**Enclosed gantry bioprinter**

**Who needs it, and why**
- Tissue-engineering laboratories print several inks into one construct. They now move the work between machines, which costs sterility and alignment.

**Product**
- A closed benchtop gantry printer that keeps four print heads on board and changes them by itself during a print.
- Fifty a year. A premium instrument: repeatable prints matter more than cost.

**Size**
- Closed, with handles and buttons: at most 750 mm deep, 650 mm wide and 700 mm high.
- At most 50 kg, so that two people can lift it.

**Printing**
- Print space at least 270 mm across, 120 mm front to rear and 80 mm high.
- 80 mm/s across the bed; commanded steps of 5 µm or finer.
- Heads up to 1 kg.
- Thin to paste-like inks, dispensed by pressure up to 6 bar or metered by volume.
- Inks cure at 405 nm, in open dishes and on the floors of wells.

**Must fit**
- Two 96-well plates (ANSI/SLAS, 127.76 x 85.48 mm) and one 88 mm Petri dish at the same time.
- 3 and 10 mL Luer-lock syringes.
- Laboratory air by 6 mm tube; mains 100 to 240 V by an IEC 60320 C14 inlet.

**Use and safety**
- Everything that the ink touches is single-use and changed without tools.
- The work can be seen from both sides.
- The chamber is disinfected between prints.
- Opening the enclosure, or pressing a stop button, stops all motion.
- In a power cut no head or axis may fall.

The designer's answer:

**Small loads, fine positions**

A 1 kg head weighs 10 N. I set the acceleration at 2 m/s², which reaches 80 mm/s in 40 ms. Stiffness therefore sizes the gantry. The largest process force is inside a head: 6 bar on an 18.5 mm cartridge gives 0.6 × 269 mm² = 161 N.

**1. The bed stands still and the bridge runs low**

A moving bed would shake liquid in the wells, and the docks would have to stand beside the print space. That takes 270 + 4 × 60 = 510 mm of travel, plus a 64 mm carriage and 94 mm of motor and motor block: 668 mm in a 650 mm cabinet. With a still bed the head drives forward to docks behind the front door.

A bridge on high rails would pass over tall prints, but posts and roof would become precision structure. I put the rails on milled steps of the sills, and the posts carry no guides. The price is 43 mm between glass and bridge. Dishes and well plates are about 14 mm high, so it is enough for them, but not for a head change over an 80 mm print.

**2. Screws for all three axes**

- A belt on a 40 mm pulley turn gives 40/3,200 = 12.5 µm a microstep. A ball screw of 10 mm lead gives 3.1 µm, and needs 480 rpm at 80 mm/s.
- Z has a Tr10 x 2 screw. Its lead angle has a tangent of 2/(π × 9) = 0.07, below the friction of its acetal nut on steel, 0.1 or more, so it holds without a brake. A ball screw would need one.
- All rails are 12 mm profile rails, each carriage on two blocks.

Need against supply, with moved masses estimated:

- **Y:** 6.5 kg × 2 m/s² = 13 N, plus drag; the drive is rated at 120 N.
- **X:** 4 kg × 2 m/s² = 8 N, plus drag; 120 N.
- **Z:** about 2 kg, so 20 N of weight and 4 N to accelerate; 150 N.
- **Rotor:** 0.6 MPa × 80 mm³ / 2π = 0.008 N m, plus friction in the stator; 0.045 N m.
- **Plunger:** 100 N on a 15.8 mm bore gives 5.1 bar.

The head hangs 162 mm ahead of the bridge. If one Y carriage took 2 kg there alone, its blocks, 35.4 mm apart, would see 3.2 N m / 0.0354 m = 90 N each, which is little for blocks rated at about 2,800 N.

**3. The cross module stiffens the bridge**

The 45 x 8 mm plate alone would sag 0.45 mm under 40 N over 416 mm. The channel housing bolted on it has about 49,000 mm⁴, so the sag falls to 40 × 416³ / (48 × 69,000 × 49,000) = 0.018 mm. The bare plate at the near end adds an estimated 0.01 mm.

Only the near Y module is driven. It is dowelled as the datum; the far one is a plain guide, bolted down after the bridge has lined it up.

**4. A coupling that needs power only to let go**

An electromagnet would drop its head in a power cut. I use a permanent magnet of 240 N that current releases at the dock. Three balls seat in three vees. About the lower pair, 26 mm below the magnet, it holds with 6.2 N m; a 1 kg head at 49 mm pulls with 0.5 N m. Air and ten contacts pass through the same face.

The docks stand in two pairs with 80 mm between them, so a head can dip to the tip camera there.

**5. Three ways to push ink**

- **Rotary head:** meters by volume. Barrel, piston, rotor, stator and tip are one disposable cartridge on a quarter-turn bayonet. The 161 N shears two ears of 12 x 2 mm at 3.4 MPa.
- **Pneumatic head:** 10 mL syringe, or 3 mL in a sleeve. One head of each kind would make only three, so this one comes twice. The air adapter of a 10 mL syringe doesn't fit a 3 mL one, so one of that size comes in the box.
- **Plunger head:** a closed tower holds actuator and syringe flange, so the thrust stays out of the head body.

Each head has a 405 nm lamp 24 mm behind its tip that looks straight down into a well. A roof lamp aimed from the rear lights the dish.

**6. Cabinet and bed**

Sawn aluminium profiles hold 5 mm acrylic side windows, with printed shoulders at the corners. The hood is one bent pane. The glass bed lies on three thumb wheels, and magnets hold it down. The plate frame stands 17 mm behind the bed's middle. In the middle, a plunger head that cures the front wells would run 8.5 mm into a second one docked in front of them; so far back it clears it by 8.5 mm.

**7. Lines and wiring**

- X leads run in a carrier of 37 mm bend radius beside the near rail.
- Air and the leads of column and slide hang in a loop from the rear cover; five of these lines arch on to the slide. Combs open at the side, so plugged leads can be laid in.
- The air valve sits on the slide, close to the ink.
- Stop button, door switch and hood switch lie in series with two relays, which feed motors, valve and magnet release.

**Making fifty a year**

- **Frame profiles, sills, module housings:** extruded, sawn and drilled; sills and housings also have their seats milled.
- **Carriages, bearing blocks, column:** milled 6061. Motor and bearing seats are cut in one set-up.
- **Covers, docks, head bodies:** PA12 printed from powder. No moulds to pay for, but hollows need openings for the powder.
- **Sheet parts, panes, base and bed plates:** laser-cut. The base plate's cable way is then milled, and hood and rear roof are bent hot.
- **Rear cover:** vacuum-formed ABS with drafted sides.
- **Plug, drive shaft, thumb wheels:** turned.
- **Bought:** motors, screws, rails, bearings, sensors, valve, regulator, supply, syringes and cartridges.

**Assembly and service**

1. Join base plate and sills; add deck, docks and apron.
2. Fit rear posts, rear cover and bed.
3. Bolt down the near module, add far module and bridge, run the bridge from end to end, then tighten the far module.
4. Fit cross module, column and heads.
5. Add front posts, windows, arches and beams.
6. Fit the rear roof. Plug in the back panel while it lies flat behind the machine; its leads have service loops. Then hang hood and door.

**Check against the brief**

- **Size:** met; 664 deep, 557 wide, 610 mm high over stop button, screw heads and roof tab.
- **Mass:** met by estimate as drawn, 42 kg against 50; what the higher bridge and cabinet add has to be worked out.
- **Print space:** met. Across 308 mm; depth 139 mm at 80 mm of height, where the bridge comes up behind the print. The tip rises to 101 mm above the glass, but above 95 mm the column's foot leaves less depth.
- **Head change during a print:** met up to 43 mm of print height. Missed above that, because the bridge sweeps over the bed on its way to the docks. Before release the bridge must stand 80 − 43 = 37 mm plus clearance higher on its carriages, and the slide must reach down as much further, which costs some stiffness; how much, and how column, lines and carrier follow, has to be worked out. The cabinet grows to about 650 mm, still under 700.
- **Four heads on board:** met, with one on the slide and three in the docks: a rotary, a plunger and two pneumatic heads.
- **Speed and step:** met, 80 mm/s and 3.1 µm. Accuracy is to be tested; there are no encoders.
- **1 kg head, power cut:** met. Without current the magnet holds 6.2 N m against 0.5, and Z's 0.07 stays below its nut's friction.
- **6 bar and metered volume:** met. The regulator gives up to 6 bar, and the plunger head pushes out 196 mm³ a millimetre. The rotary head has 0.045 − 0.008 = 0.037 N m left for friction in its stator, which must be measured; range of inks to be tested.
- **Labware and syringes:** met for plates (0.6 mm of play), dish (pads for 86 to 90 mm) and both sizes of syringe (0.3 to 0.4 mm of play); the outermost wells lie 2.5 mm inside the travel. A 3 mL syringe has its sleeve, and an air adapter of its own size in the box.
- **Curing:** to be tested. To cure the front wells, a head's tip comes within 95.5 mm of the docked tips. A plunger head reaches 21 mm ahead of its tip and 66 mm behind it, so two of them clear each other by 95.5 − 87 = 8.5 mm. The pneumatic head's loose tube reaches 30 mm ahead, and a docked head 50 mm back at that height, which leaves 15 mm as long as the tube is plugged in as drawn; it needs a clip on the head, which isn't in the model yet.
- **Single-use ink path, no tools:** met, by bayonet and thumb screws.
- **Air and mains connections:** met, by a 6 mm push-in port and a C14 inlet to a 100 to 240 V supply.
- **View from both sides:** met, by a clear opening of 580 x 492 mm inside the seal of each window.
- **Disinfection:** a violet lamp bar, to be tested once its burning time and shadows are worked out. Alcohol can craze the acrylic panes, so they need a mild cleaner.
- **Guards and stop button:** to be tested; the circuit cuts the motors' power.
- **Cost:** not costed.

Other weak spots: the overhung head twists the bridge, which the slide's height sensor can map but not remove; how far the tip sinks must be calculated before release. The Z travel ends 1 mm below the glass, so only the controller keeps a tip off it: it stops each tip by the measured heights of bed, labware and tip. Whether glass and head survive the drive's peak of 280 N if the controller fails is still to be worked out.

The model doesn't have the higher bridge yet: it still has the bridge 43 mm above the glass and the slide with its shorter reach. Nor does it have the clip for a pneumatic head's tube, or the air adapter for the 3 mL syringe, which lies loose in the box.

design.py (build123d, millimetres) builds the pieces and their assembly, and ends with product, the parts list, where each made piece names the folder of its shop programs. Its other words: bodies: what moves as one, the first standing still; joins: how the copies of a body hold; joints: a tree, each at 0 in the pose drawn; stops: copies that meet at the end of a range; couples: gears, screws, belts and cables; followers: pushed along until they touch; cables: drawn only; order: each copy with the way it comes from, and how far; show: about six seconds of the product at work; pushed: stays until it is moved on; yearly: how many are made in a year; spec: the ratings, loads, sizes and flows of such a product; drives: what moves each axis; tools: tool points with their payload; unit: two parts of one bought reducer or screw; tolerances: datums, sizes and fits that matter, by piece. Part 1 of 5:

FILE: design.py
"""Enclosed gantry bioprinter with four head docks. The door is at -x, the electrics at +x."""
import math
from functools import cache

from build123d import *


X, Y, Z = Vector(1, 0, 0), Vector(0, 1, 0), Vector(0, 0, 1)
NEAR, FAR, FRONT, REAR = -1, 1, -1, 1
BOTH = (-1, 1)
CUT = Mode.SUBTRACT
PITCH = {2.5: 0.45, 3: 0.5, 4: 0.7, 5: 0.8, 6: 1.0}  # metric coarse
CLEAR = {2.5: 2.9, 3: 3.4, 4: 4.5, 5: 5.5, 6: 6.6}
CLEAR_IN_PANE = {3: 4.0, 4: 5.5}  # acrylic needs room to grow
HEAD_BORE = {3: 6.0, 4: 8.0, 5: 9.5}
WASHER_T = 0.8  # ISO 7089 M4
DOWEL_TIGHT, DOWEL_SLIP = 2.48, 2.53  # reamed for 2.5 m6 dowels
DOWEL_SLOT_L, SILL_SLOT_DEPTH = 4.5, 7.5  # of two dowels, the second goes into a slot that points at the first

# ---- Cabinet
LENGTH, WIDTH, TOP = 650, 550, 580
FOOT_H = 4
SHOULDER_R, BAND, FRAME_D = 129, 28, 58
ARC_X, ARC_Z = LENGTH / 2 - SHOULDER_R, TOP - SHOULDER_R
REVEAL_X, REVEAL_Z, BAY_Y = LENGTH / 2 - BAND, TOP - BAND, WIDTH / 2 - FRAME_D
GROOVE, GROOVE_DEPTH = (7, 16), 6  # the window's groove, from the outside face
PANE_T, SEAL_T, SEAL_LIP, SEAL_SQUEEZE = 5, 2, 7, 0.5
FRAME_WEB, FRAME_CELL = 24, ((4, 24), (28, 55))  # the solid web that takes screws, and the cell for the spigots
POST_SCREWS = (9, 21)
SHOULDER_WALL, SPIGOT_L, SPIGOT_PLAY, SPIGOT_SCREW = 2.2, 35, 0.2, 28
BEAM_SCREW = 15  # from a shoulder's seam
ROOF_SCREWS_X = (150, ARC_X - BEAM_SCREW)
SILL_L, SILL_H, SILL_W, STEP_H, STEP_W = 642, 42, 35, 27, 91
SILL_TOP, STEP_Z, END_X = FOOT_H + SILL_H, FOOT_H + STEP_H, SILL_L / 2
POST_L = ARC_Z - SILL_TOP
SILL_CABLE_HOLES = ((-249, -229), (309, -211))
BASE_T, BASE_W = 10, 404
BASE_TOP, REBATE = FOOT_H + BASE_T, (WIDTH - BASE_W) / 2
BASE_SCREWS = [(x, s * 196) for x in (-270, -60, 60, 270) for s in BOTH]
STEP_SCREWS = [(-294, s * 196) for s in BOTH]
END_SCREWS = [(s * y, z) for y, z in ((195, 23), (70, 9)) for s in BOTH]
FEET = [(e * 280, s * 225) for e in BOTH for s in BOTH]
SHEET_T = 2
DECK_T, DECK_X, DECK_Y, WELL_X, WELL_Y = 5, (-319, 296), 183, (-245, 225), 166
DECK_TOP = BASE_TOP + DECK_T
DECK_SCREWS = [(x, s * y) for x, y in ((-256, 58), (150, 172), (234, 172)) for s in BOTH] + [(243, -48)]
STATION, STATION_D, STATION_BORE = (-243, 0), 66, 54
CAMERA_D, CAMERA_L, CAMERA_SINK = 20, 11, 8
CHASE, CHASE_W, CHASE_DEPTH = [STATION, (-267, 0, 10), (-267, -180, 10), (315, -180)], 8, 4  # the cable way of the tip camera and the buttons
CHASE_MOUTH = -36  # where the buttons' lead goes through the deck
KICK_T, KICK_H, KICK_L, KICK_SCREWS_Y = 10, 40, WIDTH - 2 * STEP_W - 0.6, (-120, 120)
BAY_LEADS, BAY_LEADS_Z = {"Y home": (-191.5, 2.5), "X home": (-197.5, 2.5), "X motor": (-204, 4)}, 38  # place and diameter
BUTTONS_Y, BUTTONS_Z, BUTTON_D, BUTTON_L = {"Stop button": -20, "Start button": 20}, 31, 16, 26
GUIDE_AT, GUIDE_SCREWS = (241, 45), (-33, 33)
GLAZING_T, GLAZING_R, GLAZING_Y = 4, 121, BAY_Y - 1
ROOF_Z = ARC_Z + GLAZING_R + GLAZING_T
HINGE_X, HINGE_RISE, HINGE_REACH, HINGE_PITCH = 101, 5, 15, 20
DOOR_OPENS, HOOD_OPENS = 90, 115  # the hood is over centre at 97
CATCH_X, CATCHES_Z, CATCH_PITCH, CATCH_GRIP, CATCH_FACE, CATCH_PLATE_T = -306, (135, 365), 26, 6, (7, 19), 1.5
HINGE_SPAN, DOOR_HINGE_MIDDLE, KNUCKLE_ROOM = 240, 222, (12, 46)
HOOD_HINGES_Y, DOOR_HINGES_Z = [s * HINGE_SPAN / 2 for s in BOTH], [DOOR_HINGE_MIDDLE + s * HINGE_SPAN / 2 for s in BOTH]
HINGE_BAR, HINGE_BAR_EDGE = (40, 330, 3), 8  # from the hinge's axis
HOOD_LEG, ROOF_LEG, DOOR_Z, LEAF_W = 20, 30, (48, 439), 2 * BAY_Y - 4
HOOD_HANDLE_Z, DOOR_HANDLE, HANDLE_PITCH = 446, (-190, 250), 60
STRIP_SEAL, FOAM_SQUEEZE = (8, 6), 2
LIP_SEAL = [(0.5, 0), (6, 0), (6, 1.5), (0.2, 6.3), (-0.3, 5.7), (4.2, 1.5), (0.5, 1.5)]  # from the pane, and from the face that it sticks to
ROOF_BEAM_X, ROOF_BEAM_T = (102, 192), 12
ROOF_BEAM_Z = ARC_Z + GLAZING_R - ROOF_BEAM_T
ROOF_FIXINGS = [(180, y) for y in (-160, 0, 160)]
REAR_BEAM = (20, 30)
PANEL_SCREWS = [(y, 430) for y in (-165, -85, 85, 165)]
BEAM_W, BEAM_H, HOOD_BUFFERS = 18, 60, (150, 20)
BEAM_Z = ARC_Z - BEAM_H / 2
BEAM_PLATE_T, BEAM_PLATE_HOLES = 3, ((206, 8), (WIDTH / 2 - FRAME_WEB, 20))  # across, and to each side of the beam's middle
SWITCH_AT, DOOR_SWITCH, SWITCH_PITCH, SWITCH_EAR_T = (-172, 407), (40, 54, 14), 24, 3
KEY_Z, KEY_GAP, KEY_SHELF = 374, 2, 5  # the door's key lies face to face under its switch
BEAM_SLOT_Z, TEE_NUT, SLOT_COVER_L = BEAM_H / 2 - 10, (3.5, 10, 10.6), 100  # from the beam's middle
HOOD_SWITCH_X, HOOD_SWITCH_Z, HOOD_SWITCH, HOOD_KEY_Y, FLAT_KEY = -130, 558, (36, 22, 11), -202, (34, 13, 7)  # behind the near top rail
KEY_SEAT = (END_X - REVEAL_X + DOOR_SWITCH[2] / 2, SWITCH_AT[1] - DOOR_SWITCH[1] / 2 - KEY_GAP - FLAT_KEY[2] - KEY_Z)  # from the door, and up from its screws
POD_AT, POD_H, POD_SCREWS, POD_CABLE = (166, 196), 47, (-19, 19), (9, -6)
POD_EYE, POD_AIM = Vector(1.4, 0.6, 4 - POD_H), Vector(-29, -12, -48).normalized()  # the far pod looks at the dish
LAMP_AT, LAMP_TILT, LAMP_L, LAMP_SECTION = (112, 535), 35, 396, (25, 15)
LAMP_END_T, LAMP_SINK, LAMP_SCREW = 10, 4, 8
LEDS_X, LEDS_Y, LED_PITCH, LED_COUNT = -172, 241, 16.7, 18
TAB_AT, TAB_T, TAB_SCREWS = (92, -WIDTH / 2 + FRAME_WEB), 14, (26, 46)
COVER_T, COVER_WALLS, COVER_DEPTH, COVER_W, COVER_H = 2.5, (1.8, 2.1, 1.4), 40, 512, 404  # walls of the sides, bottom and top
COVER_ROOT, COVER_FACE, COVER_R = (216, 12, 370), (204, 18, 352), 28  # half width, bottom, top
COVER_SCREWS = [(s * y, ARC_Z - BEAM_SCREW) for y in (50, 125, 195) for s in BOTH] + [(s * (WIDTH / 2 - FRAME_WEB), 120) for s in BOTH]
DISPLAY_AT, DISPLAY = (-157, 358), 30
HOSE_SLOT_Y, HOSE_SLOT_Z, HOSE_SLOT_W = 80, (270, 332), 14
COVER_SEAM, COVER_SEAM_END = (1, 0.5), 80  # it runs down from the hose slot: width and depth, and the height of its end
BOOT_Y, BOOT_HOLE, BOOT_L, BOOT_GRIP = 172, 10, 36, 2.4
BEAM_CABLES, BEAM_NOTCH = 209, (8.5, 8)  # the notches are open to the front, so leads with plugs are laid in

# ---- Back panel, as seen from inside: across from its middle, and up from the table
SUPPLY_AT, SUPPLY, SUPPLY_HOLES = (82, 135), (215, 115, 30), (75, 25)
BOARD_AT, BOARD, STANDOFF = (92, 264), (190, 110), 8
BOARD_HOLES = [(u, v) for u in (-90, 90) for v in (-50, 50)] + [(0, -50), (0, 38)]
COMPUTER_AT, COMPUTER_HOLES = (50, 358), (29, 24.5)
FAN_AT, FAN, FAN_T, FAN_HOLES = (-70, 358), 60, 15, (25, 25)
INLET_AT, INLET_CUT, INLET_HOLES, EARTH_AT = (-85, 115), (28, 48), (20, 0), (-50, 80)
FILTER_AT, REGULATOR_AT, AIR_HOLES = (-160, 165), (-160, 270), (0, 20)
LUG_T, LUG_L, BOND_AT = 0.8, 14, (316.5, 20)
FILTER, REGULATOR, AIR_PORT_H = (40, 60, 40), (50, 70, 45), 30
SOCKETS = {"24 V": (-85, -36), "buttons": (-87, -21), "Z motor": (-87, -7), "Z home": (-87, 6), "head motor": (-87, 18.5), "head signals": (-87, 36),
           "valve": (-72, 48), "magnet": (-61, 48), "regulator": (-47, 48), "fan": (-33, 48), "lamp": (-22, 48), "curing lamp": (-11, 48), "far LEDs": (0, 48),
           "computer": (18, 48), "display": (38, 48), "near LEDs": (54, 48), "guards": (68, 48),
           "Y motor": (87, -34), "Y home": (87, -18), "X motor": (87, -2), "X home": (87, 14)}  # on the motion board
NANO_AT, SERVICE_LOOP = (20, 3), 115  # the leads from the frame hang down to this height, so that the panel is plugged lying flat
HEAD_SOCKETS = {"contacts": (0, -7), "motor": (-2, 4), "lamp": (4, -14)}  # on a head board
AIR_INLET_AT, NETWORK_AT, PORT_D = (-160, 85), (-120, 385), 12
VENTS = [(x, 64) for x in range(-30, 171, 8)]

# ---- Linear module: s along it from the motor block, u across, v up from its underside
MODULE_L, MODULE_W, CHANNEL_W, FLOOR_V, LEDGE_V, WALL_V = 390, 46, 30, 5, 24, 36.5
MILLING_STOCK = 1  # on each seat of a housing, sill or bridge plate: more than its bar bows
AXIS_V, WING_V, LAND_V, COVER_V = 28.5, (37, 40), 44, 51.5
STRIP_V, STRIP_T, STRIP_W, STRIP_PLAY, STRIP_SCREW = 40.5, 2, 33, 0.7, (5, 12)
LEDGE_U, LEDGE_SCREWS_S = 20, (48, 148, 248, 348)
GREASE_PORT = (6, -MODULE_W / 2, 13)
RAIL_W, RAIL_H, RAIL_PITCH, BLOCK_W, BLOCK_H = 12, 8, 25, 27, 13  # MGN12
RAIL_L, RAIL_FIRST, RAIL_GRIP = 385, 17.5, 3.5
BLOCK_L, BLOCK_HOLE_S, BLOCK_PITCH = 34.7, 7.5, 35.4  # MGN12C; a carriage stands on two
RAIL_PINS = [(s, RAIL_W / 2 + 1.25) for s in (30, 360)]  # dowels through the housing's floor: the rail lies against them, and they locate the module
FLOAT_HOLE, FLOAT_BORE = 4, 6.5  # the far module floats until the bridge has lined it up
BLOCK_HOLE_U, BLOCK_THREAD = 10, 3.5
CARRIAGE_L, LAND_U, LAND_S, CARRIAGE_GRIP = 64, 20.1, 14, 17
SCREW_D, BALL_LEAD, NUT_D, NUT_L, NUT_FLANGE, NUT_HOLE_U = 8, 10, 18, 17.5, 4, 11.5
MOTOR_BLOCK_L, END_BLOCK_L, TONGUE, BLOCK_SCREW = 46, 10, 2, (19, 19.5)
MOTOR_BLOCK_GRIP, END_BLOCK_GRIP = 22, 6
TONGUE_PLAY, TONGUE_LEAD_IN, BLOCK_LIFT = 0.04, 0.4, 0.3  # a block is set by its tongue in the milled channel, and stands clear of the sill
BUFFER_AT, BUFFER_H, SENSOR_S, SENSOR = (-11, 35.5), 5, 18, (20, 5.6, 12.2)
SENSOR_GAP = WING_V[0] - LEDGE_V - SENSOR[2]
SENSOR_ENDS = {"X": (SENSOR_S, 1), "Y": (MODULE_L - SENSOR_S, -1)}  # place and heading; Y homes at the rear, away from the docks
# A drive, along its screw from the motor's face
MOTOR, MOTOR_HOLE, PILOT_D, SHAFT_D, SHAFT_L = 42.3, 15.5, 22, 5, 15  # NEMA 17
AXIS_MOTOR_L, Z_MOTOR_L, MOTOR_PLUG = 48, 34, 10.5
MOTOR_COVER_T, MOTOR_COVER_R, MOTOR_COVER_L, MOTOR_COVER_H, PLUG_WINDOW = 1, 1, AXIS_MOTOR_L - 0.3, COVER_V - 0.5, (14, 8)
COUPLING_D, COUPLING_Z, SET_SCREWS_Z = 16, (6, 26), (10.5, 21.5)
BEARING_WALL, BEARING_D, BEARING_W, BEARING_FLANGE, JOURNAL_D = (34, 48), 15, 5, 1.2, 6  # 696 and F696
BEARING_SEAT, LOCK_NUT_L, THREAD_OVERRUN = BEARING_D - 0.01, 5, 1  # the lock nut's thread runs on under the bearing
SPACER_D, SPACER_L = 8, BEARING_WALL[1] - BEARING_WALL[0] - 2 * (BEARING_W - BEARING_FLANGE)
TAIL_SINK, TAIL_SEAT = 1, 7.5  # the end bearing floats in its seat

# ---- Gantry
RAILS_X, RAILS_Y, BRIDGE_X, COLUMN_Y = -148, 208, 59, 5
BRIDGE_T, BRIDGE_W, BRIDGE_Y, CROSS_Y = 8, 45, (-240, 249), -141
BRIDGE_Z = STEP_Z + LAND_V
CARRIAGE_OFFSET = 56  # from the column's middle to its carriage
Y_CARRIAGE, X_CARRIAGE = BRIDGE_X - RAILS_X, COLUMN_Y + CARRIAGE_OFFSET - CROSS_Y
BUFFERED = (TONGUE + BUFFER_H + NUT_FLANGE + CARRIAGE_L / 2, MODULE_L - TONGUE - BUFFER_H - CARRIAGE_L / 2)
Y_RANGE, X_RANGE, Z_RANGE = [s - Y_CARRIAGE for s in BUFFERED], [s - X_CARRIAGE for s in BUFFERED], (-57, 45)
CARRIER_Y, CARRIER_T, CARRIER_R, CARRIER_END_X = -246, 12, 37, 225
BRACKET_T, BRACKET_SCREWS, BRACKET_HEAD = 10, (-10, 10), (-59, -37)
BRACKET_H = SILL_TOP + 2 * CARRIER_R - BRIDGE_Z

# ---- Column, from the middle of the bridge and of its cover's width, on the plane of the carriage's lands
FOOT_T, Z_BUFFERS = 12, ((-26, 18), (15, -3))
SPINE_X, SPINE_Y, SPINE_TOP = (-47, 22), (25, 35), 198
SPINE_SCREWS, SPINE_DOWELS = (-26, 13), (-43, 1)
Z_RAIL_X, Z_RAIL_L, Z_BLOCKS = -36, 185, (89, 129)
Z_SCREW_Y, Z_FACE, Z_SCREW_END = 3, 187, 14
Z_SCREW_D, Z_LEAD, Z_SCREW_ROOT = 10, 2, 7.5  # Tr10 x 2 of ISO 2904
Z_BLOCK_W, Z_BLOCK_SCREWS, Z_BLOCK_DOWELS = 43, [(s * 16, z) for s in BOTH for z in (147, 171)], [(s * 7, 147) for s in BOTH]
Z_BLOCK_NEAR = Z_SCREW_Y - Z_BLOCK_W / 2
Z_SENSOR_AT, Z_NUT_D, Z_NUT_FLANGE, Z_NUT_HOLE = (17, 125), 14, 26, 10
NUT_BRACKET_Z, NUT_BRACKET_Y, NUT_BRACKET_SCREWS = (77, 91), -9, (-39.5, -32.5)
NUT_BRACKET_DOWELS = [(x, 88) for x in (-44.5, -26.5)]  # they carry the drive's force and moment; their slots let the nut find its screw
COLUMN_X, COLUMN_W, COLUMN_TOP, COLUMN_SEAM, SHELL_T = (-48, 25), 75, 227, 1, 2.5
COLUMN_SCREWS, COLUMN_JOINT = [(x, z) for x in (-24, 9) for z in (159, 191)], (-6, 105)
SIDE_SLOT_X, SIDE_SLOT_Z, LINES_ENTRY = (-3.5, 5), (114, 191), 158
PLATE_Y = (SPINE_Y[0] - BLOCK_H - 8, SPINE_Y[0] - BLOCK_H)
PLATE_X, PLATE_Z = (-86, -49), (11, 199)
SLIDE_X, SLIDE_W, SLIDE_Z = (-113, -62), 64, (4, 204)
SLIDE_SCREWS = [(-69, NEAR, 51), (-69, FAR, 41), (-69, FAR, 171)]
CLAMP_Z, CLAMP_SCREWS_X, CLAMP_INSERT_X, CAP_SCREWS, CAP_GRIP = (184, 198), (-81, -74), -69, 23, 4
VALVE_AT, VALVE, VALVE_PITCH = (-73, 74), (22, 16, 30), 18
VALVE_INLET, VALVE_OUTLET_X, VALVE_PORT_H = (5.5, -10.5), -6.5, 3  # push-in ports for tubes of 6 and 4
GAUGE_AT, GAUGE, GAUGE_SCREWS = (-87, 25.5), (44, 20, 25), ((6, 8), (18, -8))  # the laser height sensor in the slide's toe
LINE_D, LINE_PITCH, LINE_COUNT, LINES_Y, COMB_T = 6, 7, 5, -24, 7
LINE_PINCH, Z_LEADS = 0.3, ((4, 20.5), (2.5, 25.5))  # the Z motor's and Z sensor's leads: diameter, and place beside the five lines
LEAD_CLAMP_AT, LEAD_CLAMP, LEAD_CLAMP_WAYS = (-17.5, 147), (7, 6), (5.5, -4.5)  # holds both leads on the Z motor block: width and thickness, and their heights over its screw
LINE_THROAT, CLIP_MIDDLE, GRIP_SCREWS, GRIP_BOSS = 0.8, 5, 37, 10  # the mouth of a comb's slot, over the line's diameter
ARCH_AT, ARCH_R, ARCH_FEET, COMB_ANGLES = (-49, 293), 45, (-83, -10), (148, 21)

# ---- Coupler, across and up from the middle of its face
COUPLER_Z, COUPLER, COUPLER_T, COUPLER_GAP, TOOL_T = 128, (43, 66), 27, 0.3, 5
MAGNET_D, MAGNET_L, MAGNET_Y = 30, 24, 2
SEATS, SEAT_D, SEAT_L, BALL_D, BALL_SINK = ((3, 28), (-15, -26), (15, -26)), 8, 5, 5, 3.4
GUIDE_PINS, PIN_D, PIN_SEAT, PIN_PROUD = ((-17, 26), (-17, -4)), 4, 3.98, 5
AIR_PORT, CONTACTS, CONTACT_D, MAGNET_LEAD = (-8, -18), (-6, 19.5), 9, (-8, 0)
PORT_SEAT, PORT_GROOVE, PORT_SEAL_L = (8, 3.7), (9.2, 1.5), 4.8  # the port seal's bead snaps into the groove, so it stays when the head is off; a head squeezes it by 17%
COUPLER_SCREWS, TOOL_SCREWS = ((8, 20), (8, -20)), ((17, 14), (-17, -14))
KEY_D, KEY_L, KEY_OUT = 2.5, 5, 0.5  # a nose that clocks each contact block and vee seat, and how far its middle lies outside their rim

# ---- Heads, from the rotary head's tip
HEAD_REACH, HEAD_DROP = 49, 167  # from the tip to the coupler
HEAD_W, HEAD_Z, HEAD_BORE_D, HEAD_TOP, HEAD_WALL = 35, (92, 115), 22, 201, 2
HEAD_SPINE_X = (19, 32, HEAD_REACH - COUPLER_GAP - TOOL_T)
HEAD_FIXINGS, SHELL_SCREW = ((11, -11), (-11, 11)), (25.5, 135)
HEAD_BOARD, HEAD_BOARD_AT, HEAD_BOARD_HOLES = (24, 38), (24.5, 169), ((-8, -15), (8, 15))
HEAD_LAMP_X, HEAD_LAMP, HEAD_LAMP_PLUG = 24, (10, 16), 8  # a curing lamp looks straight down from behind the syringe, so it reaches the floor of every well
POD_Z, POD_R, POD_Y, POD_GROOVE = 58, 14, (17, 25.5), (4, 2.5)
BARREL_D, BARREL_BORE, BARREL_Z, EAR_R, EAR_W, EAR_T = 21, 18.5, (52, 91.8), 13, 12, 2
STATOR_THREAD, WORM_Z, WORM_PITCH = (8, 55.5), (33, 60.5), 5.5  # diameter and upper end of the thread; the lining has two stages of 11
ROTOR_D, ROTOR_HEX, ROTOR_FLOAT = 4, 3, 0.3  # the rotor's shaft, the hexagon at its top, and its end play
SOCKET_Z, SOCKET, SOCKET_PILOT, DRIVE_COLLAR = 118, (3.1, 4.5), (3.2, 6), (6, 1)  # the drive shaft's lower end and its hexagon socket; its collar lies on the coupling
BARREL_PISTON_Z, PISTON_CUP, PISTON_HOLE = 74, (15, 6), 7
SYRINGE_D, SYRINGE_BORE, SYRINGE_TOP, SYRINGE_LIFT = 19, 15.8, 126, 22
SYRINGE_FLANGE, SMALL_SYRINGE_D, COLLAR_D = (30, 20, 2), 11.2, 23.5  # the 3 mL syringe goes in a sleeve
PLUG_Z, PLUG_COLLAR, PLUG_PORT_Z, PLUG_RING_Z = (84, 134), (25, 3), 123, 88
ROTOR_FACE, SMALL_MOTOR, SMALL_MOTOR_L, SMALL_MOTOR_HOLE = 162, 28, 31, 11.5  # NEMA 11
STAND, STAND_GRIP, RING_H = 30, 6, 9
SHELF_Z, BOX_Z, LID_SCREWS = (204, 208), (262, 309), ((-16, -17), (61, 17))
BOX_OUTLINE = [(-21, -22, 5), (44, -22, 5), (66, -8, 5), (66, 22, 5), (-21, 22, 5)]  # the slant clears the arch of lines
PLUNGER_END, PLUNGER_STROKE, PLUNGER_L, ACTUATOR_L = 129, 80, 175, 45  # drawn back it clears the syringe's flange
PISTON_TOP, PISTON_EMPTY = 100, 48.6  # over 10 mL, and on the syringe's cone
PISTON_RANGE = (PISTON_TOP - PLUNGER_END, PISTON_TOP - PISTON_EMPTY)
FLANGE_SINK, TOWER_WINDOW = 1.5, (-12.5, 134)  # the plunger head loads from the front
TOWER_SCREWS = [(11, s * 11) for s in BOTH]
DOCK_X, DOCKS_Y, DOCK_W, DOCK_TOP, DOCKED_Z = -254, (-150, -70, 70, 150), 60, 152, 88  # two pairs, with room for a head over the tip camera
DOCK_SCREWS, DOCK_FOOT, DOCK_LEAD_IN = [(-35, s * 18) for s in BOTH], 6, (2, 4)
DOCK_PEG_X, DOCK_SLOT_X, DOCK_SLOT_Z, DOCK_HOLE = -34, -29, (93, 127), (-40, 72)

# ---- Bed
BED_X, BED, GLASS_T, BED_PLATE_T, BED_TOP = -102, (200, 360), 5, 6, 32
BED_Z = BED_TOP - GLASS_T - BED_PLATE_T
PADS = ((-190, -145), (-190, 145), (-14, 0))  # their wheels stand 5 out from under the glass
PAD_D, PAD_T, PAD_STUD, PAD_SPIGOT, PAD_LAND = 34, 4, 11.5, (8, 4), (11, 0.5)
BED_MAGNET, BED_MAGNET_AT = (10, 5), 11.5  # from a pad's middle
PAD_SEAT, BED_MAGNET_SEAT = PAD_SPIGOT[0] + 0.1, BED_MAGNET[0] + 0.2
PEG_D, PEG_L, PEG_PLAY = 5, 9, 0.2  # the holders' pegs go through the glass into the bed plate
DISH_AT, DISH_D, DISH_H, DISH_GRIP, DISH_PEGS = (-124, 76), 88, 14, 1.3, 110
DISH_ARMS, DISH_ARM_SWEEP, DISH_ARM_R = (-140, -20, 100), 62, (45.7, 48.7)
DISH_PAD_W, DISH_PAD_Z, DISH_PAD_BACK, DISH_PAD_ARC = 8, (1.5, 11), 47.5, 14
WELL_PLATE, WELL_PITCH = (127.76, 85.48, 14.35), 9  # ANSI/SLAS 1 and 4
PLATES_AT, PLATES_PITCH, PLATE_PEGS = (-85, -76), 88, 137  # the outermost wells lie 2.5 inside the X travel; a head that cures the front ones clears the docked heads by 8.5


# ======== Features, for use inside a BuildPart
def corners(a, b):
    return [(i * a, j * b) for i in BOTH for j in BOTH]


def pair(a, b):
    return [(-a, -b), (a, b)]


def oblong(us, vs, r=0):
    return [(us[0], vs[0], r), (us[1], vs[0], r), (us[1], vs[1], r), (us[0], vs[1], r)]


def span(width, middle=0):
    return middle - width / 2, middle + width / 2


def rounded(points):
    """A face from corner points; a third number rounds that corner."""
    with BuildSketch() as sketch:
        Polygon(*[p[:2] for p in points], align=None)
        for u, v, r in (p for p in points if len(p) > 2 and p[2]):
            fillet(sketch.vertices().sort_by_distance((u, v, 0))[0], r)
    return sketch.sketch


def section(plane, outline, *voids):
    with BuildSketch(plane) as sketch:
        add(rounded(outline))
        for void in voids:
            add(rounded(void), mode=CUT)
    return sketch.sketch


def prism(axis, ends, outline, *voids, mode=Mode.ADD):
    """Extrudes along X an outline in (y, z), along Y one in (x, z), along Z one in (x, y)."""
    plane = Plane.YZ if axis is X else Plane.XZ if axis is Y else Plane.XY
    start = Plane(axis * min(ends), plane.x_dir, plane.z_dir)
    extrude(section(start, outline, *voids), abs(ends[1] - ends[0]), dir=axis, mode=mode)


def turned(outline, mode=Mode.ADD):
    """Revolves an outline in (radius, z) about Z."""
    revolve(section(Plane.XZ, outline), Axis.Z, mode=mode)


def block(xs, ys, zs, mode=Mode.ADD):
    with Locations((min(xs), min(ys), min(zs))):
        Box(*(abs(b - a) for a, b in (xs, ys, zs)), align=Align.MIN, mode=mode)


def boss(points, way, d, length, mode=Mode.ADD):
    with Locations(*[Plane(p, z_dir=way) for p in points]):
        Cylinder(d / 2, length, align=(Align.CENTER, Align.CENTER, Align.MIN), mode=mode)


def cone(points, way, d0, d1, length, mode=CUT):
    with Locations(*[Plane(p, z_dir=way) for p in points]):
        Cone(d0 / 2, d1 / 2, length, align=(Align.CENTER, Align.CENTER, Align.MIN), mode=mode)


def drill(points, way, d, depth):
    boss(points, way, d, depth, CUT)


def blind(points, way, d, depth):
    """A hole that ends in the point of a 118 degree drill."""
    drill(points, way, d, depth)
    cone([Vector(p) + way * depth for p in points], way, d, 0, 0.3 * d)


def tap(points, way, size, depth):
    """A blind thread, with its core hole three pitches deeper."""
    blind(points, way, size - PITCH[size], depth + 3 * PITCH[size])
    drill(points, way, size, depth)


def counterbore(points, way, size, depth, length):
    drill(points, way, CLEAR[size], length)
    drill(points, way, HEAD_BORE[size], depth)


def countersink(points, way, size, length):
    """For ISO 10642."""
    drill(points, way, CLEAR[size], length)
    cone(points, way, 2.24 * size, CLEAR[size], (2.24 * size - CLEAR[size]) / 2)


def insert_hole(points, way, size=3, depth=7):
    drill(points, way, size + 1, depth)


def dowel_slot(point, along, depth, outward=Z):
    """Sunk into a face that looks outward."""
    with BuildSketch(Plane(point, along, outward)) as slot:
        SlotOverall(DOWEL_SLOT_L, DOWEL_SLIP)
    extrude(slot.sketch, -depth, mode=CUT)


def lead_in(points, way, d, width=0.3):
    cone(points, way, d + 2 * width, d, width)


# ======== Cabinet
def frame_profile(across, deep):
    """The side frame's extrusion, from its outer corner; the signs say which way it lies."""
    g, (cell_a, cell_d) = BAND - GROOVE_DEPTH, FRAME_CELL
    outline = [(0, 0, 1), (BAND, 0, 1), (BAND, GROOVE[0]), (g, GROOVE[0]), (g, GROOVE[1]), (BAND, GROOVE[1]), (BAND, FRAME_D, 1), (0, FRAME_D, 1)]
    return [[(across * a, deep * d, *r) for a, d, *r in loop] for loop in (outline, oblong((4, g - 3), (3, FRAME_WEB - 4), 1), oblong(cell_a, cell_d, 1))]


def post(end, side):
    def at(a, d, z):
        return -end * a, -side * d, z - SILL_TOP
    with BuildPart() as part:
        prism(Z, (0, POST_L), *frame_profile(-end, -side))
        tap([at(a, FRAME_WEB, SILL_TOP) for a in POST_SCREWS], Z, 4, 12)
        countersink([at(BAND / 2, FRAME_D, ARC_Z - SPIGOT_SCREW)], Y * side, 3, 4)
        if end == FRONT:
            tap([at(BAND, FRAME_WEB, BEAM_Z + s * BEAM_PLATE_HOLES[1][1]) for s in BOTH], -X, 4, 8)
        else:
            drill([at(BAND / 2, 0, ARC_Z - BEAM_SCREW)], Y * -side, CLEAR[6], FRAME_D)
            tap([at(BAND, FRAME_WEB, COVER_SCREWS[-1][1])], X, 4, 9)
        if (end, side) == (FRONT, NEAR):
            drill([at(LENGTH / 2 + CATCH_X, FRAME_D, z + s) for z in CATCHES_Z for s in span(CATCH_PITCH)], -Y, 3, 4)
        if (end, side) == (FRONT, FAR):
            drill([at(0, WIDTH / 2 - GLAZING_Y - HINGE_REACH, z + s) for z in DOOR_HINGES_Z for s in span(HINGE_PITCH)], X, 4, 5)
    return part.part


def make_near_front_post():
    return post(FRONT, NEAR)


def make_far_front_post():
    return post(FRONT, FAR)


def make_near_rear_post():
    return post(REAR, NEAR)


def make_far_rear_post():
    return post(REAR, FAR)


def top_rail(side):
    with BuildPart() as part:
        prism(X, (-ARC_X, ARC_X), *[[(d, a, *r) for a, d, *r in loop] for loop in frame_profile(-1, -side)])
        drill([(x, 0, -BAND / 2) for x in ROOF_SCREWS_X], Y * -side, CLEAR[6], FRAME_D)
        countersink([(e * (ARC_X - SPIGOT_SCREW), -side * FRAME_D, -BAND / 2) for e in BOTH], Y * side, 3, 4)
        if side == NEAR:
            tap([(TAB_AT[0] + x, FRAME_WEB, 0) for x in TAB_SCREWS], -Z, 3, 7)
            drill([(x, FRAME_D, HOOD_SWITCH_Z - TOP) for x in span(SWITCH_PITCH, HOOD_SWITCH_X)], -Y, 3, 4)
    return part.part


def make_near_top_rail():
    return top_rail(NEAR)


def make_far_top_rail():
    return top_rail(FAR)


def make_shoulder():
    """A quarter turn about Z with its crown on +Y and its outside face on z = 0; one spigot for the post, one for the top rail."""
    (a0, a1), (d0, d1) = FRAME_CELL
    outline = [(SHOULDER_R - a, d, *r) for a, d, *r in frame_profile(1, 1)[0]]
    w, inner, groove = SHOULDER_WALL, SHOULDER_R - BAND + SHOULDER_WALL, SHOULDER_R - BAND + GROOVE_DEPTH + SHOULDER_WALL
    room = [(groove, w), (SHOULDER_R - w, w), (SHOULDER_R - w, FRAME_D - w), (inner, FRAME_D - w), (inner, GROOVE[1] + w), (groove, GROOVE[1] + w)]
    radii, middle = (SHOULDER_R - a1 + SPIGOT_PLAY, SHOULDER_R - a0 - SPIGOT_PLAY), SHOULDER_R - BAND / 2
    with BuildPart() as half:
        revolve(section(Plane.XZ, outline), Axis.Z, 45)
        revolve(section(Plane.XZ.rotated((0, 0, 2)), room), Axis.Z, 45, mode=CUT)
        prism(Y, (-SPIGOT_L, 0), oblong(radii, (d0 + SPIGOT_PLAY, d1 - SPIGOT_PLAY), 1.5))
        chamfer(half.faces().sort_by(Axis.Y)[0].edges(), 1)
        drill([(middle, -BEAM_SCREW, 0)], Z, 7, FRAME_D)
        insert_hole([(middle, -SPIGOT_SCREW, d1 - SPIGOT_PLAY)], -Z, depth=8)
        prism(Y, (-SPIGOT_L, 8), oblong((radii[0] + 3, radii[1] - 3), (d0 + 3, d1 - 10), 2), mode=CUT)  # lets the powder out
    with BuildPart() as part:
        add(half.part, rotation=(0, 0, 45))
        mirror(about=Plane.YZ)
    return part.part


def sill_pins(side):
    return [(RAILS_X + s, side * (RAILS_Y - WIDTH / 2) + u, STEP_H) for s, u in RAIL_PINS]


def sill_profile(side, stock=0):
    """Its outline and two cells; with stock on underside, rebate and step, it is the extrusion."""
    g = SILL_H - GROOVE_DEPTH
    outline = [(0, -stock, stock), (REBATE, -stock), (REBATE, BASE_T - stock), (STEP_W, BASE_T - stock), (STEP_W, STEP_H + stock, stock), (SILL_W, STEP_H + stock), (SILL_W, SILL_H, 1),
               (GROOVE[1], SILL_H), (GROOVE[1], g), (GROOVE[0], g), (GROOVE[0], SILL_H), (0, SILL_H, 1)]
    outer_cell = [(3, 3), (SILL_W - 3, 3), (SILL_W - 3, SILL_H - 5), (GROOVE[1] + 3, SILL_H - 5), (GROOVE[1] + 3, g - 3), (3, g - 3)]
    return [[(-side * d, h, *r) for d, h, *r in loop] for loop in (outline, outer_cell, oblong((SILL_W, REBATE - 3), (3, STEP_H - 5), 1))]


def sill(side):
    """Carries the window, and on its milled step a Y module; built from the middle of its outer lower edge."""
    def at(x, y, z):
        return x, side * (abs(y) - WIDTH / 2), z - FOOT_H
    feet = [at(e * (LENGTH / 2 - a), WIDTH / 2 - FRAME_WEB, FOOT_H) for e in BOTH for a in POST_SCREWS]
    with BuildPart() as part:
        prism(X, (-END_X, END_X), *sill_profile(side))
        counterbore(feet, Z, 4, 4, SILL_H)
        tap([at(x, y, BASE_TOP) for x, y in BASE_SCREWS if y > 0], Z, 4, 11)
        countersink([at(*STEP_SCREWS[0], STEP_Z)], -Z, 4, STEP_H - BASE_T)
        tap([at(RAILS_X + s, RAILS_Y - LEDGE_U, STEP_Z) for s in LEDGE_SCREWS_S], -Z, 3, 7)
        drill([at(RAILS_X + s, RAILS_Y + LEDGE_U, STEP_Z) for s in LEDGE_SCREWS_S], -Z, 3, 6)
        for e in BOTH:
            tap([at(e * END_X, *END_SCREWS[0])], X * -e, 4, 9)
        if side == FAR:
            drill(sill_pins(side), -Z, CLEAR[4], 6)  # this module floats on its dowels
        else:
            hole, slot = sill_pins(side)
            blind([hole], -Z, DOWEL_SLIP, 9)
            dowel_slot(slot, X, SILL_SLOT_DEPTH)
            drill([at(x, y, STEP_Z) for x, y in SILL_CABLE_HOLES], -Z, 9, 6)
            drill([at(CARRIER_END_X, CARRIER_Y, SILL_TOP)], -Z, 3, 6)
    return part.part


def make_near_sill():
    return sill(NEAR)


def make_far_sill():
    return sill(FAR)


def window_outline(beyond):
    """The opening of a side frame, larger all round by beyond."""
    x, top, r = REVEAL_X + beyond, REVEAL_Z - SILL_TOP + beyond, SHOULDER_R - BAND + beyond
    return [(-x, -beyond), (x, -beyond), (x, top, r), (-x, top, r)]


def make_window():
    with BuildPart() as part:
        prism(Z, span(PANE_T), window_outline(GROOVE_DEPTH - SEAL_T))
    return part.part


def make_window_seal():
    with BuildPart() as part:
        prism(Z, span(PANE_T + 2 * (SEAL_T + SEAL_SQUEEZE)), window_outline(GROOVE_DEPTH), window_outline(-SEAL_LIP))
        prism(Z, span(PANE_T), window_outline(GROOVE_DEPTH - SEAL_T), mode=CUT)
    return part.part


def deck_fixings():
    return DECK_SCREWS + [(DOCK_X + u, y + v) for y in DOCKS_Y for u, v in DOCK_SCREWS] + [(GUIDE_AT[0], GUIDE_AT[1] + v) for v in GUIDE_SCREWS]


def make_base_plate():
    with BuildPart() as part:
        prism(Z, (0, BASE_T), oblong(span(SILL_L), span(BASE_W), 2))  # the sills are pushed home against its edges
        with BuildSketch(Plane.XY.offset(BASE_T)):
            with BuildLine() as way:
                FilletPolyline(*[p[:2] for p in CHASE], radius=CHASE[1][2])
            SlotArc(way.wire(), CHASE_W)
        extrude(amount=-CHASE_DEPTH, mode=CUT)
        drill([(*STATION, BASE_T)], -Z, CAMERA_D + 0.4, CAMERA_SINK)
        drill(BASE_SCREWS + [(REVEAL_X + KICK_T / 2, y) for y in KICK_SCREWS_Y], Z, CLEAR[4], BASE_T)
        drill([*deck_fixings(), *STEP_SCREWS, BOND_AT], Z, 4, BASE_T)
        drill(PADS, Z, 6, BASE_T)
        for e in BOTH:
            tap([(e * END_X, y, z - FOOT_H) for y, z in END_SCREWS[2:]], X * -e, 4, 9)
    return part.part


def make_deck():
    with BuildPart() as part:
        with BuildSketch():
            add(section(Plane.XY, oblong(DECK_X, span(2 * DECK_Y), 3), oblong(WELL_X, span(2 * WELL_Y), 10)))
            with Locations(STATION):
                Circle(STATION_D / 2)
                Circle(STATION_BORE / 2, mode=CUT)
            with Locations((CHASE[1][0], CHASE_MOUTH)):
                SlotOverall(20, CHASE_W, rotation=90, mode=CUT)
        extrude(amount=DECK_T)
        fillet([e for e in part.edges().filter_by(Axis.Z) if abs(e.center().X - WELL_X[0]) < 0.1 and abs(e.center().Y) < STATION_D], 8)
        drill(deck_fixings(), Z, 5, DECK_T)
    return part.part


def make_station_dish():
    r, c = STATION_BORE / 2 - 0.3, CAMERA_D / 2 + 0.2
    with BuildPart() as part:
        turned([(c, 0), (r, 0), (r, DECK_T - 0.5), (r - 2, DECK_T - 0.5), (r - 6, 2), (c + 2, 2), (c + 2, 3), (c, 3)])
    return part.part


def make_kick_bar():
    with BuildPart() as part:
        block(span(KICK_T), span(KICK_L), (0, KICK_H))
        tap([(0, y, 0) for y in KICK_SCREWS_Y], Z, 4, 11)
    return part.part


def make_cable_guide():
    """Bridges the leads of the optional heated bed."""
    with BuildPart() as part:
        prism(X, span(30), [(-40, 0), (-22, 0), (-22, 13, 2), (22, 13, 2), (22, 0), (40, 0), (40, 5), (26, 5, 2), (26, 17, 4), (-26, 17, 4), (-26, 5, 2), (-40, 5)])
        block((-15, -12), span(34), (4, 14))
        drill([(0, v) for v in GUIDE_SCREWS], Z, CLEAR[4], 5)
    return part.part


def make_apron():
    with BuildPart() as part:
        prism(Z, (0, SHEET_T), oblong(span(WIDTH), (0, SILL_H - 0.3), 1))
        drill([(y, z - FOOT_H) for y, z in END_SCREWS], Z, CLEAR[4], SHEET_T)
        drill([(y, BUTTONS_Z - FOOT_H) for y in BUTTONS_Y.values()], Z, BUTTON_D + 0.3, SHEET_T)
    return part.part


def around(at, offsets):
    return [(at[0] + u, at[1] + v) for u, v in offsets]


def make_back_panel():
    """Closes the back and carries the electrics; its inner face is z = 0."""
    w, low = WIDTH / 2, SILL_TOP - 0.3
    with BuildPart() as part:
        with BuildSketch():
            add(section(Plane.XY, [(-w, FOOT_H, 1), (w, FOOT_H, 1), (w, low, 1), (GLAZING_Y, low, 1), (GLAZING_Y, ARC_Z, 2), (-GLAZING_Y, ARC_Z, 2), (-GLAZING_Y, low, 1), (-w, low, 1)]))
            with Locations(INLET_AT):
                RectangleRounded(*INLET_CUT, 1, mode=CUT)
            with Locations(*VENTS):
                SlotOverall(16, 4, rotation=90, mode=CUT)
            for u in range(-21, 22, 7):
                with Locations((FAN_AT[0] + u, FAN_AT[1])):
                    SlotOverall(2 * round(math.sqrt(27 ** 2 - u ** 2)), 4, rotation=90, mode=CUT)
        extrude(amount=-SHEET_T)
        drill(END_SCREWS + PANEL_SCREWS + around(SUPPLY_AT, corners(*SUPPLY_HOLES)) + around(FAN_AT, corners(*FAN_HOLES)), -Z, CLEAR[4], SHEET_T)
        drill(around(INLET_AT, pair(*INLET_HOLES)) + around(FILTER_AT, pair(*AIR_HOLES)) + around(REGULATOR_AT, pair(*AIR_HOLES)), -Z, CLEAR[3], SHEET_T)
        drill(around(BOARD_AT, BOARD_HOLES) + around(COMPUTER_AT, corners(*COMPUTER_HOLES)), -Z, 4.2, SHEET_T)
        drill([EARTH_AT], -Z, 4, SHEET_T)
        drill([AIR_INLET_AT, NETWORK_AT], -Z, PORT_D + 0.3, SHEET_T)
    return part.part


@cache
def bulge(walls=(0, 0, 0), sunk=0):
    """The rear cover's swelling along +Z from its flange; less the drawn sides and the sheet, it is the forming tool."""
    def ring(half, low, high, z):
        return section(Plane.XY.offset(z), oblong((inset - half, half - inset), (low + below, high - above), COVER_R - inset))
    inset, below, above = walls
    with BuildPart() as part:
        loft([ring(*COVER_ROOT, COVER_T - sunk), ring(*COVER_FACE, COVER_DEPTH - sunk)])
        fillet(part.faces().sort_by(Axis.Z)[-1].edges(), 14 - inset)
        block(span(COVER_W + 40), (-20, COVER_H + 20), (-10, COVER_T - sunk))
        fillet(part.faces().filter_by(Axis.Z).filter_by_position(Axis.Z, -1, COVER_T + 1)[0].inner_wires()[0].edges(), 4 + inset)
    return part.part


def boot_seat():
    """On the slope of the rear cover's top, its Z outward."""
    root, face = Vector(-BOOT_Y, COVER_ROOT[2], COVER_T), Vector(-BOOT_Y, COVER_FACE[2], COVER_DEPTH)
    return Plane(root + (face - root) * 0.45, X, (face - root).cross(X))


def cover_seam():
    return [(-HOSE_SLOT_Y, z - SILL_TOP, COVER_DEPTH) for z in (HOSE_SLOT_Z[0] + 2, COVER_SEAM_END)]


def make_rear_cover():
    with BuildPart() as part:
        add(bulge())
        add(bulge(COVER_WALLS, COVER_T), mode=CUT)
        block(span(COVER_W), (0.5, COVER_H), (0, COVER_DEPTH + 1), Mode.INTERSECT)
        face = (COVER_DEPTH - 5, COVER_DEPTH + 1)
        prism(Z, face, oblong(span(DISPLAY + 1, -DISPLAY_AT[0]), span(DISPLAY + 1, DISPLAY_AT[1] - SILL_TOP), 3.5), mode=CUT)
        prism(Z, face, oblong(span(HOSE_SLOT_W, -HOSE_SLOT_Y), [z - SILL_TOP for z in HOSE_SLOT_Z], 5), mode=CUT)
        start, end = (Vector(x, y) for x, y, _ in cover_seam())
        with BuildSketch(Plane.XY.offset(COVER_DEPTH)) as seam:
            SlotCenterPoint((start + end) / 2, end, COVER_SEAM[0])
        extrude(seam.sketch, -COVER_SEAM[1], mode=CUT)
        drill([(-y, z - SILL_TOP) for y, z in COVER_SCREWS], Z, 5.5, COVER_T)
        drill([boot_seat().origin], -boot_seat().z_dir, BOOT_HOLE, 2 * COVER_T)
    return part.part


def make_front_beam():
    """Its inner face, with two tee slots, is x = 0."""
    def slot(z):
        return [(0, z - 3), (-2, z - 3), (-2, z - 5.5), (-6, z - 5.5), (-6, z + 5.5), (-2, z + 5.5), (-2, z + 3), (0, z + 3)]
    h = BEAM_H / 2
    outline = [(-BEAM_W, -h, 1.5), (0, -h, 1.5), *slot(-BEAM_SLOT_Z), *slot(BEAM_SLOT_Z), (0, h, 1.5), (-BEAM_W, h, 1.5)]
    cell = [(3 - BEAM_W, 3 - h), (-9, 3 - h), (-9, -12), (-6, -12), (-6, 12), (-9, 12), (-9, h - 3), (3 - BEAM_W, h - 3)]
    with BuildPart() as part:
        prism(Y, span(2 * BAY_Y), outline, cell)
        drill([(0, y, z) for y, z in corners(*BEAM_PLATE_HOLES[0])], -X, 4, 7)
    return part.part


def make_beam_plate():
    (inner, inner_z), (outer, outer_z) = BEAM_PLATE_HOLES
    reach = outer - inner
    with BuildPart() as part:
        prism(Z, (0, BEAM_PLATE_T), [(-9, -inner_z - 8, 3), (reach + 6, -outer_z - 8, 3), (reach + 6, outer_z + 8, 3), (-9, inner_z + 8, 3)])
        drill(pair(0, inner_z) + [(reach, s * outer_z) for s in BOTH], Z, CLEAR[4], BEAM_PLATE_T)
    return part.part


def hinge_holes(leaf):
    return [(HINGE_X + leaf * HINGE_REACH, y + s) for y in HOOD_HINGES_Y for s in span(HINGE_PITCH)]

def roof_hangers():
    """Where pods and lamp holders are screwed to the roof beam."""
    return [(POD_AT[0] + u, s * POD_AT[1]) for s in BOTH for u in POD_SCREWS] + [(LAMP_AT[0], s * (LAMP_L / 2 - LAMP_SINK + LAMP_END_T / 2)) for s in BOTH]


def make_roof_beam():
    """Built from the middle of its lower front edge."""
    x0 = ROOF_BEAM_X[0]
    with BuildPart() as part:
        block((0, ROOF_BEAM_X[1] - x0), span(2 * BAY_Y), (0, ROOF_BEAM_T))
        for s in BOTH:
            tap([(x - x0, s * BAY_Y, TOP - BAND / 2 - ROOF_BEAM_Z) for x in ROOF_SCREWS_X], Y * -s, 6, 14)
        drill([(x - x0, y) for x, y in hinge_holes(1) + ROOF_FIXINGS], Z, 4, ROOF_BEAM_T)
        counterbore([(x - x0, y, ROOF_BEAM_T) for x, y in roof_hangers()], -Z, 3, 6, ROOF_BEAM_T)
    return part.part


def make_rear_beam():
    """Built from the middle of its front face."""
    with BuildPart() as part:
        block((0, REAR_BEAM[0]), span(2 * BAY_Y), span(REAR_BEAM[1]))
        for s in BOTH:
            tap([(BAND / 2, s * BAY_Y, 0)], Y * -s, 6, 14)
            block((0, BEAM_NOTCH[0]), span(BEAM_NOTCH[1], s * BEAM_CABLES), span(REAR_BEAM[1]), CUT)
        tap([(0, y, 0) for y, _ in COVER_SCREWS[:-2]], X, 4, 9)
        tap([(REAR_BEAM[0], y, z - ARC_Z + BEAM_SCREW) for y, z in PANEL_SCREWS], -X, 4, 9)
    return part.part


def bent_pane(end, flat, leg, inner, thickness, ys):
    """A strip that comes over the roof, turns down round the shoulder's centre (the origin) and ends in a leg."""
    outer = inner + thickness
    points = [(-end * flat, outer), (end * outer, outer, outer), (end * outer, -leg), (end * inner, -leg), (end * inner, inner, inner), (-end * flat, inner)]
    prism(Y, ys, points)


def make_hood():
    with BuildPart() as part:
        bent_pane(FRONT, ARC_X + HINGE_X - 1, HOOD_LEG, GLAZING_R, GLAZING_T, span(LEAF_W))
        drill([(x + ARC_X, y, GLAZING_R) for x, y in hinge_holes(-1)], Z, CLEAR_IN_PANE[4], GLAZING_T)
        for y in HOOD_HINGES_Y:
            prism(Z, (GLAZING_R, GLAZING_R + GLAZING_T), oblong(span(KNUCKLE_ROOM[0], ARC_X + HINGE_X), span(KNUCKLE_ROOM[1], y), 2), mode=CUT)
        drill([(x + ARC_X, HOOD_KEY_Y, GLAZING_R) for x in span(SWITCH_PITCH, HOOD_SWITCH_X)], Z, CLEAR_IN_PANE[3], GLAZING_T)
        drill([(-GLAZING_R, y, HOOD_HANDLE_Z - ARC_Z) for y in span(HANDLE_PITCH)], -X, CLEAR_IN_PANE[3], GLAZING_T)
    return part.part


def make_rear_roof():
    with BuildPart() as part:
        bent_pane(REAR, ARC_X - HINGE_X - 1, ROOF_LEG, GLAZING_R, GLAZING_T, span(2 * GLAZING_Y))
        drill([(x - ARC_X, y, GLAZING_R) for x, y in hinge_holes(1) + ROOF_FIXINGS], Z, CLEAR_IN_PANE[4], GLAZING_T)
        drill([(GLAZING_R, y, z - ARC_Z) for y, z in PANEL_SCREWS], X, CLEAR_IN_PANE[4], GLAZING_T)
    return part.part


def door_hinge_holes():
    return [(GLAZING_Y - HINGE_REACH, z + s) for z in DOOR_HINGES_Z for s in span(HINGE_PITCH)]


def make_door():
    with BuildPart() as part:
        prism(Z, (0, GLAZING_T), oblong(span(LEAF_W), (0, DOOR_Z[1] - DOOR_Z[0]), 4))
        drill([(y, z - DOOR_Z[0]) for y, z in door_hinge_holes()], Z, CLEAR_IN_PANE[4], GLAZING_T)
        drill([(SWITCH_AT[0] + y, KEY_Z - DOOR_Z[0]) for y in span(SWITCH_PITCH)], Z, CLEAR_IN_PANE[3], GLAZING_T)
        drill([(DOOR_HANDLE[0], DOOR_HANDLE[1] - DOOR_Z[0] + s) for s in span(HANDLE_PITCH)], Z, CLEAR_IN_PANE[3], GLAZING_T)
    return part.part


def make_hinge_bar():
    """Bonded inside a pane, it takes the hinges' moment and spreads it along the edge; the hinges' axis is x = 0."""
    # The bond is acrylic foam tape, 0.5 thick, which lets the pane grow; the tape isn't drawn
    width, length, t = HINGE_BAR
    with BuildPart() as part:
        prism(Z, (0, t), oblong((-HINGE_BAR_EDGE - width, -HINGE_BAR_EDGE), span(length), 4))
        drill([(-HINGE_REACH, y) for hinge in span(HINGE_SPAN) for y in span(HINGE_PITCH, hinge)], Z, CLEAR[4], t)
    return part.part


def make_handle():
    """A low finger ledge."""
    with BuildPart() as part:
        prism(X, span(HANDLE_PITCH + 20), [(-4, 0), (4, 0), (4, 10, 2), (-7, 10, 1), (-7, 7, 1), (-4, 6)])
        insert_hole(pair(HANDLE_PITCH / 2, 0), Z)
    return part.part


def make_key_bracket():
    """Screwed to the door, x = 0; it reaches under the front beam and holds the key under the door switch."""
    reach, seat = KEY_SEAT
    end, low = reach + FLAT_KEY[1] / 2, seat - KEY_SHELF
    with BuildPart() as part:
        prism(Y, span(FLAT_KEY[0]), [(0, low), (end, low, 2), (end, seat), (18, seat, 5), (9, 6, 2), (0, 6)])
        insert_hole([(0, y, 0) for y in span(SWITCH_PITCH)], X)
        drill([(reach, y, low) for y in span(SWITCH_PITCH)], Z, CLEAR[3], KEY_SHELF)
    return part.part


def make_roof_seal():
    r = GLAZING_R + FOAM_SQUEEZE
    with BuildPart() as part:
        with BuildSketch():
            Circle(r)
            Circle(r - STRIP_SEAL[0], mode=CUT)
            Rectangle(r, r, align=Align.MIN, mode=Mode.INTERSECT)
            with Locations((0, r)):
                Rectangle(ARC_X - ROOF_BEAM_X[1], STRIP_SEAL[0], align=Align.MAX)
        extrude(amount=STRIP_SEAL[1] / 2, both=True)
    return part.part


def hood_seal(side):
    """Built about the shoulder's centre, on the frame's inner face. Its lip is drawn 0.3 into the hood, and bends so far under 0.01 N a mm."""
    lip = [(-side * b, GLAZING_R - a) for a, b in LIP_SEAL]
    with BuildPart() as part:
        revolve(section(Plane.YZ, lip), -Axis.Y, 90)
        prism(X, (0, ARC_X + ROOF_BEAM_X[0]), lip)
    return part.part


def make_near_hood_seal():
    return hood_seal(NEAR)


def make_far_hood_seal():
    return hood_seal(FAR)


def straight_seal(length):
    with BuildPart() as part:
        prism(Z, span(length), LIP_SEAL)
    return part.part


def make_door_seal():
    return straight_seal(POST_L - BEAM_H)


def make_beam_seal():
    return straight_seal(2 * (BAY_Y - STRIP_SEAL[1]))


def bay_seal(side):
    """Closes the electrics' bay over a sill's step, so that the fan moves no air through the chamber; drawn as squeezed in."""
    outline = [(KICK_L / 2, STEP_Z), (WIDTH / 2 - SILL_W, STEP_Z), (WIDTH / 2 - SILL_W, SILL_TOP), (BAY_Y, SILL_TOP), (BAY_Y, BASE_TOP + KICK_H), (KICK_L / 2, BASE_TOP + KICK_H)]
    with BuildPart() as part:
        prism(Z, (0, STRIP_SEAL[1]), [(side * y, z) for y, z in outline])
        if side == NEAR:
            for y, d in BAY_LEADS.values():
                drill([(y, BAY_LEADS_Z)], Z, d, STRIP_SEAL[1])
                block(span(1, y), (STEP_Z, BAY_LEADS_Z), (0, STRIP_SEAL[1]), CUT)
    return part.part


def make_near_bay_seal():
    return bay_seal(NEAR)


def make_far_bay_seal():
    return bay_seal(FAR)


POD_SEAT = POD_EYE - POD_AIM * CAMERA_L


def make_roof_pod():
    """Hangs from z = 0 and holds a camera or a curing lamp."""
    def ring(length, width, z, r):
        return section(Plane.XY.offset(z), oblong(span(length), span(width), r))
    with BuildPart() as part:
        loft([ring(56, 34, 0, 6), ring(29, 26, -POD_H, 6)])
        fillet(part.faces().sort_by(Axis.Z)[0].edges(), 1.5)
        loft([ring(28, 28, 0, 4), ring(26, 23, 16 - POD_H, 4)], mode=CUT)
        drill([POD_SEAT], POD_AIM, CAMERA_D + 0.4, 3 * CAMERA_L)
        prism(Z, (POD_SEAT.Z - 5, 20 - POD_H), oblong(span(9, POD_SEAT.X), span(16, 2), 3), mode=CUT)  # passes a USB plug
        insert_hole([(u, 0, 0) for u in POD_SCREWS], -Z)
        prism(X, (0, 30), oblong(span(4, POD_CABLE[0]), (POD_CABLE[1] - 2, 3), 1.9), mode=CUT)
    return part.part


def lamp_holder(side):
    """Built about the lamp's axis; the lamp's end is on y = 0."""
    def tilted(u, v, *r):
        a = math.radians(LAMP_TILT)
        return u * math.cos(a) + v * math.sin(a), v * math.cos(a) - u * math.sin(a), *r
    u, v, top = LAMP_SECTION[0] / 2, LAMP_SECTION[1] / 2, ROOF_BEAM_Z - LAMP_AT[1]
    ys = (-side * LAMP_SINK, side * (LAMP_END_T - LAMP_SINK))
    with BuildPart() as part:
        prism(Y, ys, [tilted(a, b, 2) for a, b, _ in oblong((-u - 2.5, u + 2.5), (-v - 2.5, v + 2.5))])
        block(span(12), ys, (v, top))
        prism(Y, (ys[0], 0), [tilted(a, b) for a, b, _ in oblong((-u - 0.2, u + 0.2), (-v - 0.2, v + 0.2))], mode=CUT)
        x, z = tilted(LAMP_SCREW, 0)
        drill([(x, 0, z)], Y * side, CLEAR[3], LAMP_END_T)
        insert_hole([(0, sum(ys) / 2, top)], -Z)
    return part.part


def make_near_lamp_holder():
    return lamp_holder(NEAR)


def make_far_lamp_holder():
    return lamp_holder(FAR)


def make_roof_tab():
    with BuildPart() as part:
        prism(Y, span(TAB_T), [(0, 0), (75, 0), (78, 6, 6), (84, 22, 7), (71, 31, 7), (52, 18, 30), (0, 1)])
        for x in TAB_SCREWS:
            counterbore([(x, 0, 34)], -Z, 3, 30, 34)
    return part.part


# ======== Bed and docks
def bed_magnets():
    return [(x + math.copysign(BED_MAGNET_AT, BED_X - x), y) for x, y in PADS]


def bed_pegs():
    """For each holder, its front peg and its rear one; from the bed's middle."""
    return [[(x - BED_X, at[1]) for x in span(pitch, at[0])] for at, pitch in ((DISH_AT, DISH_PEGS), (PLATES_AT, PLATE_PEGS))]


def make_bed_plate():
    """A hole and a slot locate it on the front pads, and each holder on it."""
    hole, slot, free = around((-BED_X, 0), PADS)
    seat, peg = PAD_SPIGOT[0] + 0.2, PEG_D + PEG_PLAY
    with BuildPart() as part:
        with BuildSketch():
            RectangleRounded(BED[0] - 4, BED[1] - 4, 4)
            with Locations(slot):
                SlotOverall(seat + 1, seat, rotation=90, mode=CUT)
            with Locations(*[rear for _, rear in bed_pegs()]):
                SlotOverall(peg + 1.5, peg, mode=CUT)
        extrude(amount=BED_PLATE_T)
        drill([hole], Z, PAD_SEAT, BED_PLATE_T)
        drill([free], Z, PAD_SPIGOT[0] + 1, BED_PLATE_T)
        drill([front for front, _ in bed_pegs()], Z, peg, BED_PLATE_T)
        drill(around((-BED_X, 0), bed_magnets()), Z, BED_MAGNET_SEAT, BED_PLATE_T)
    return part.part
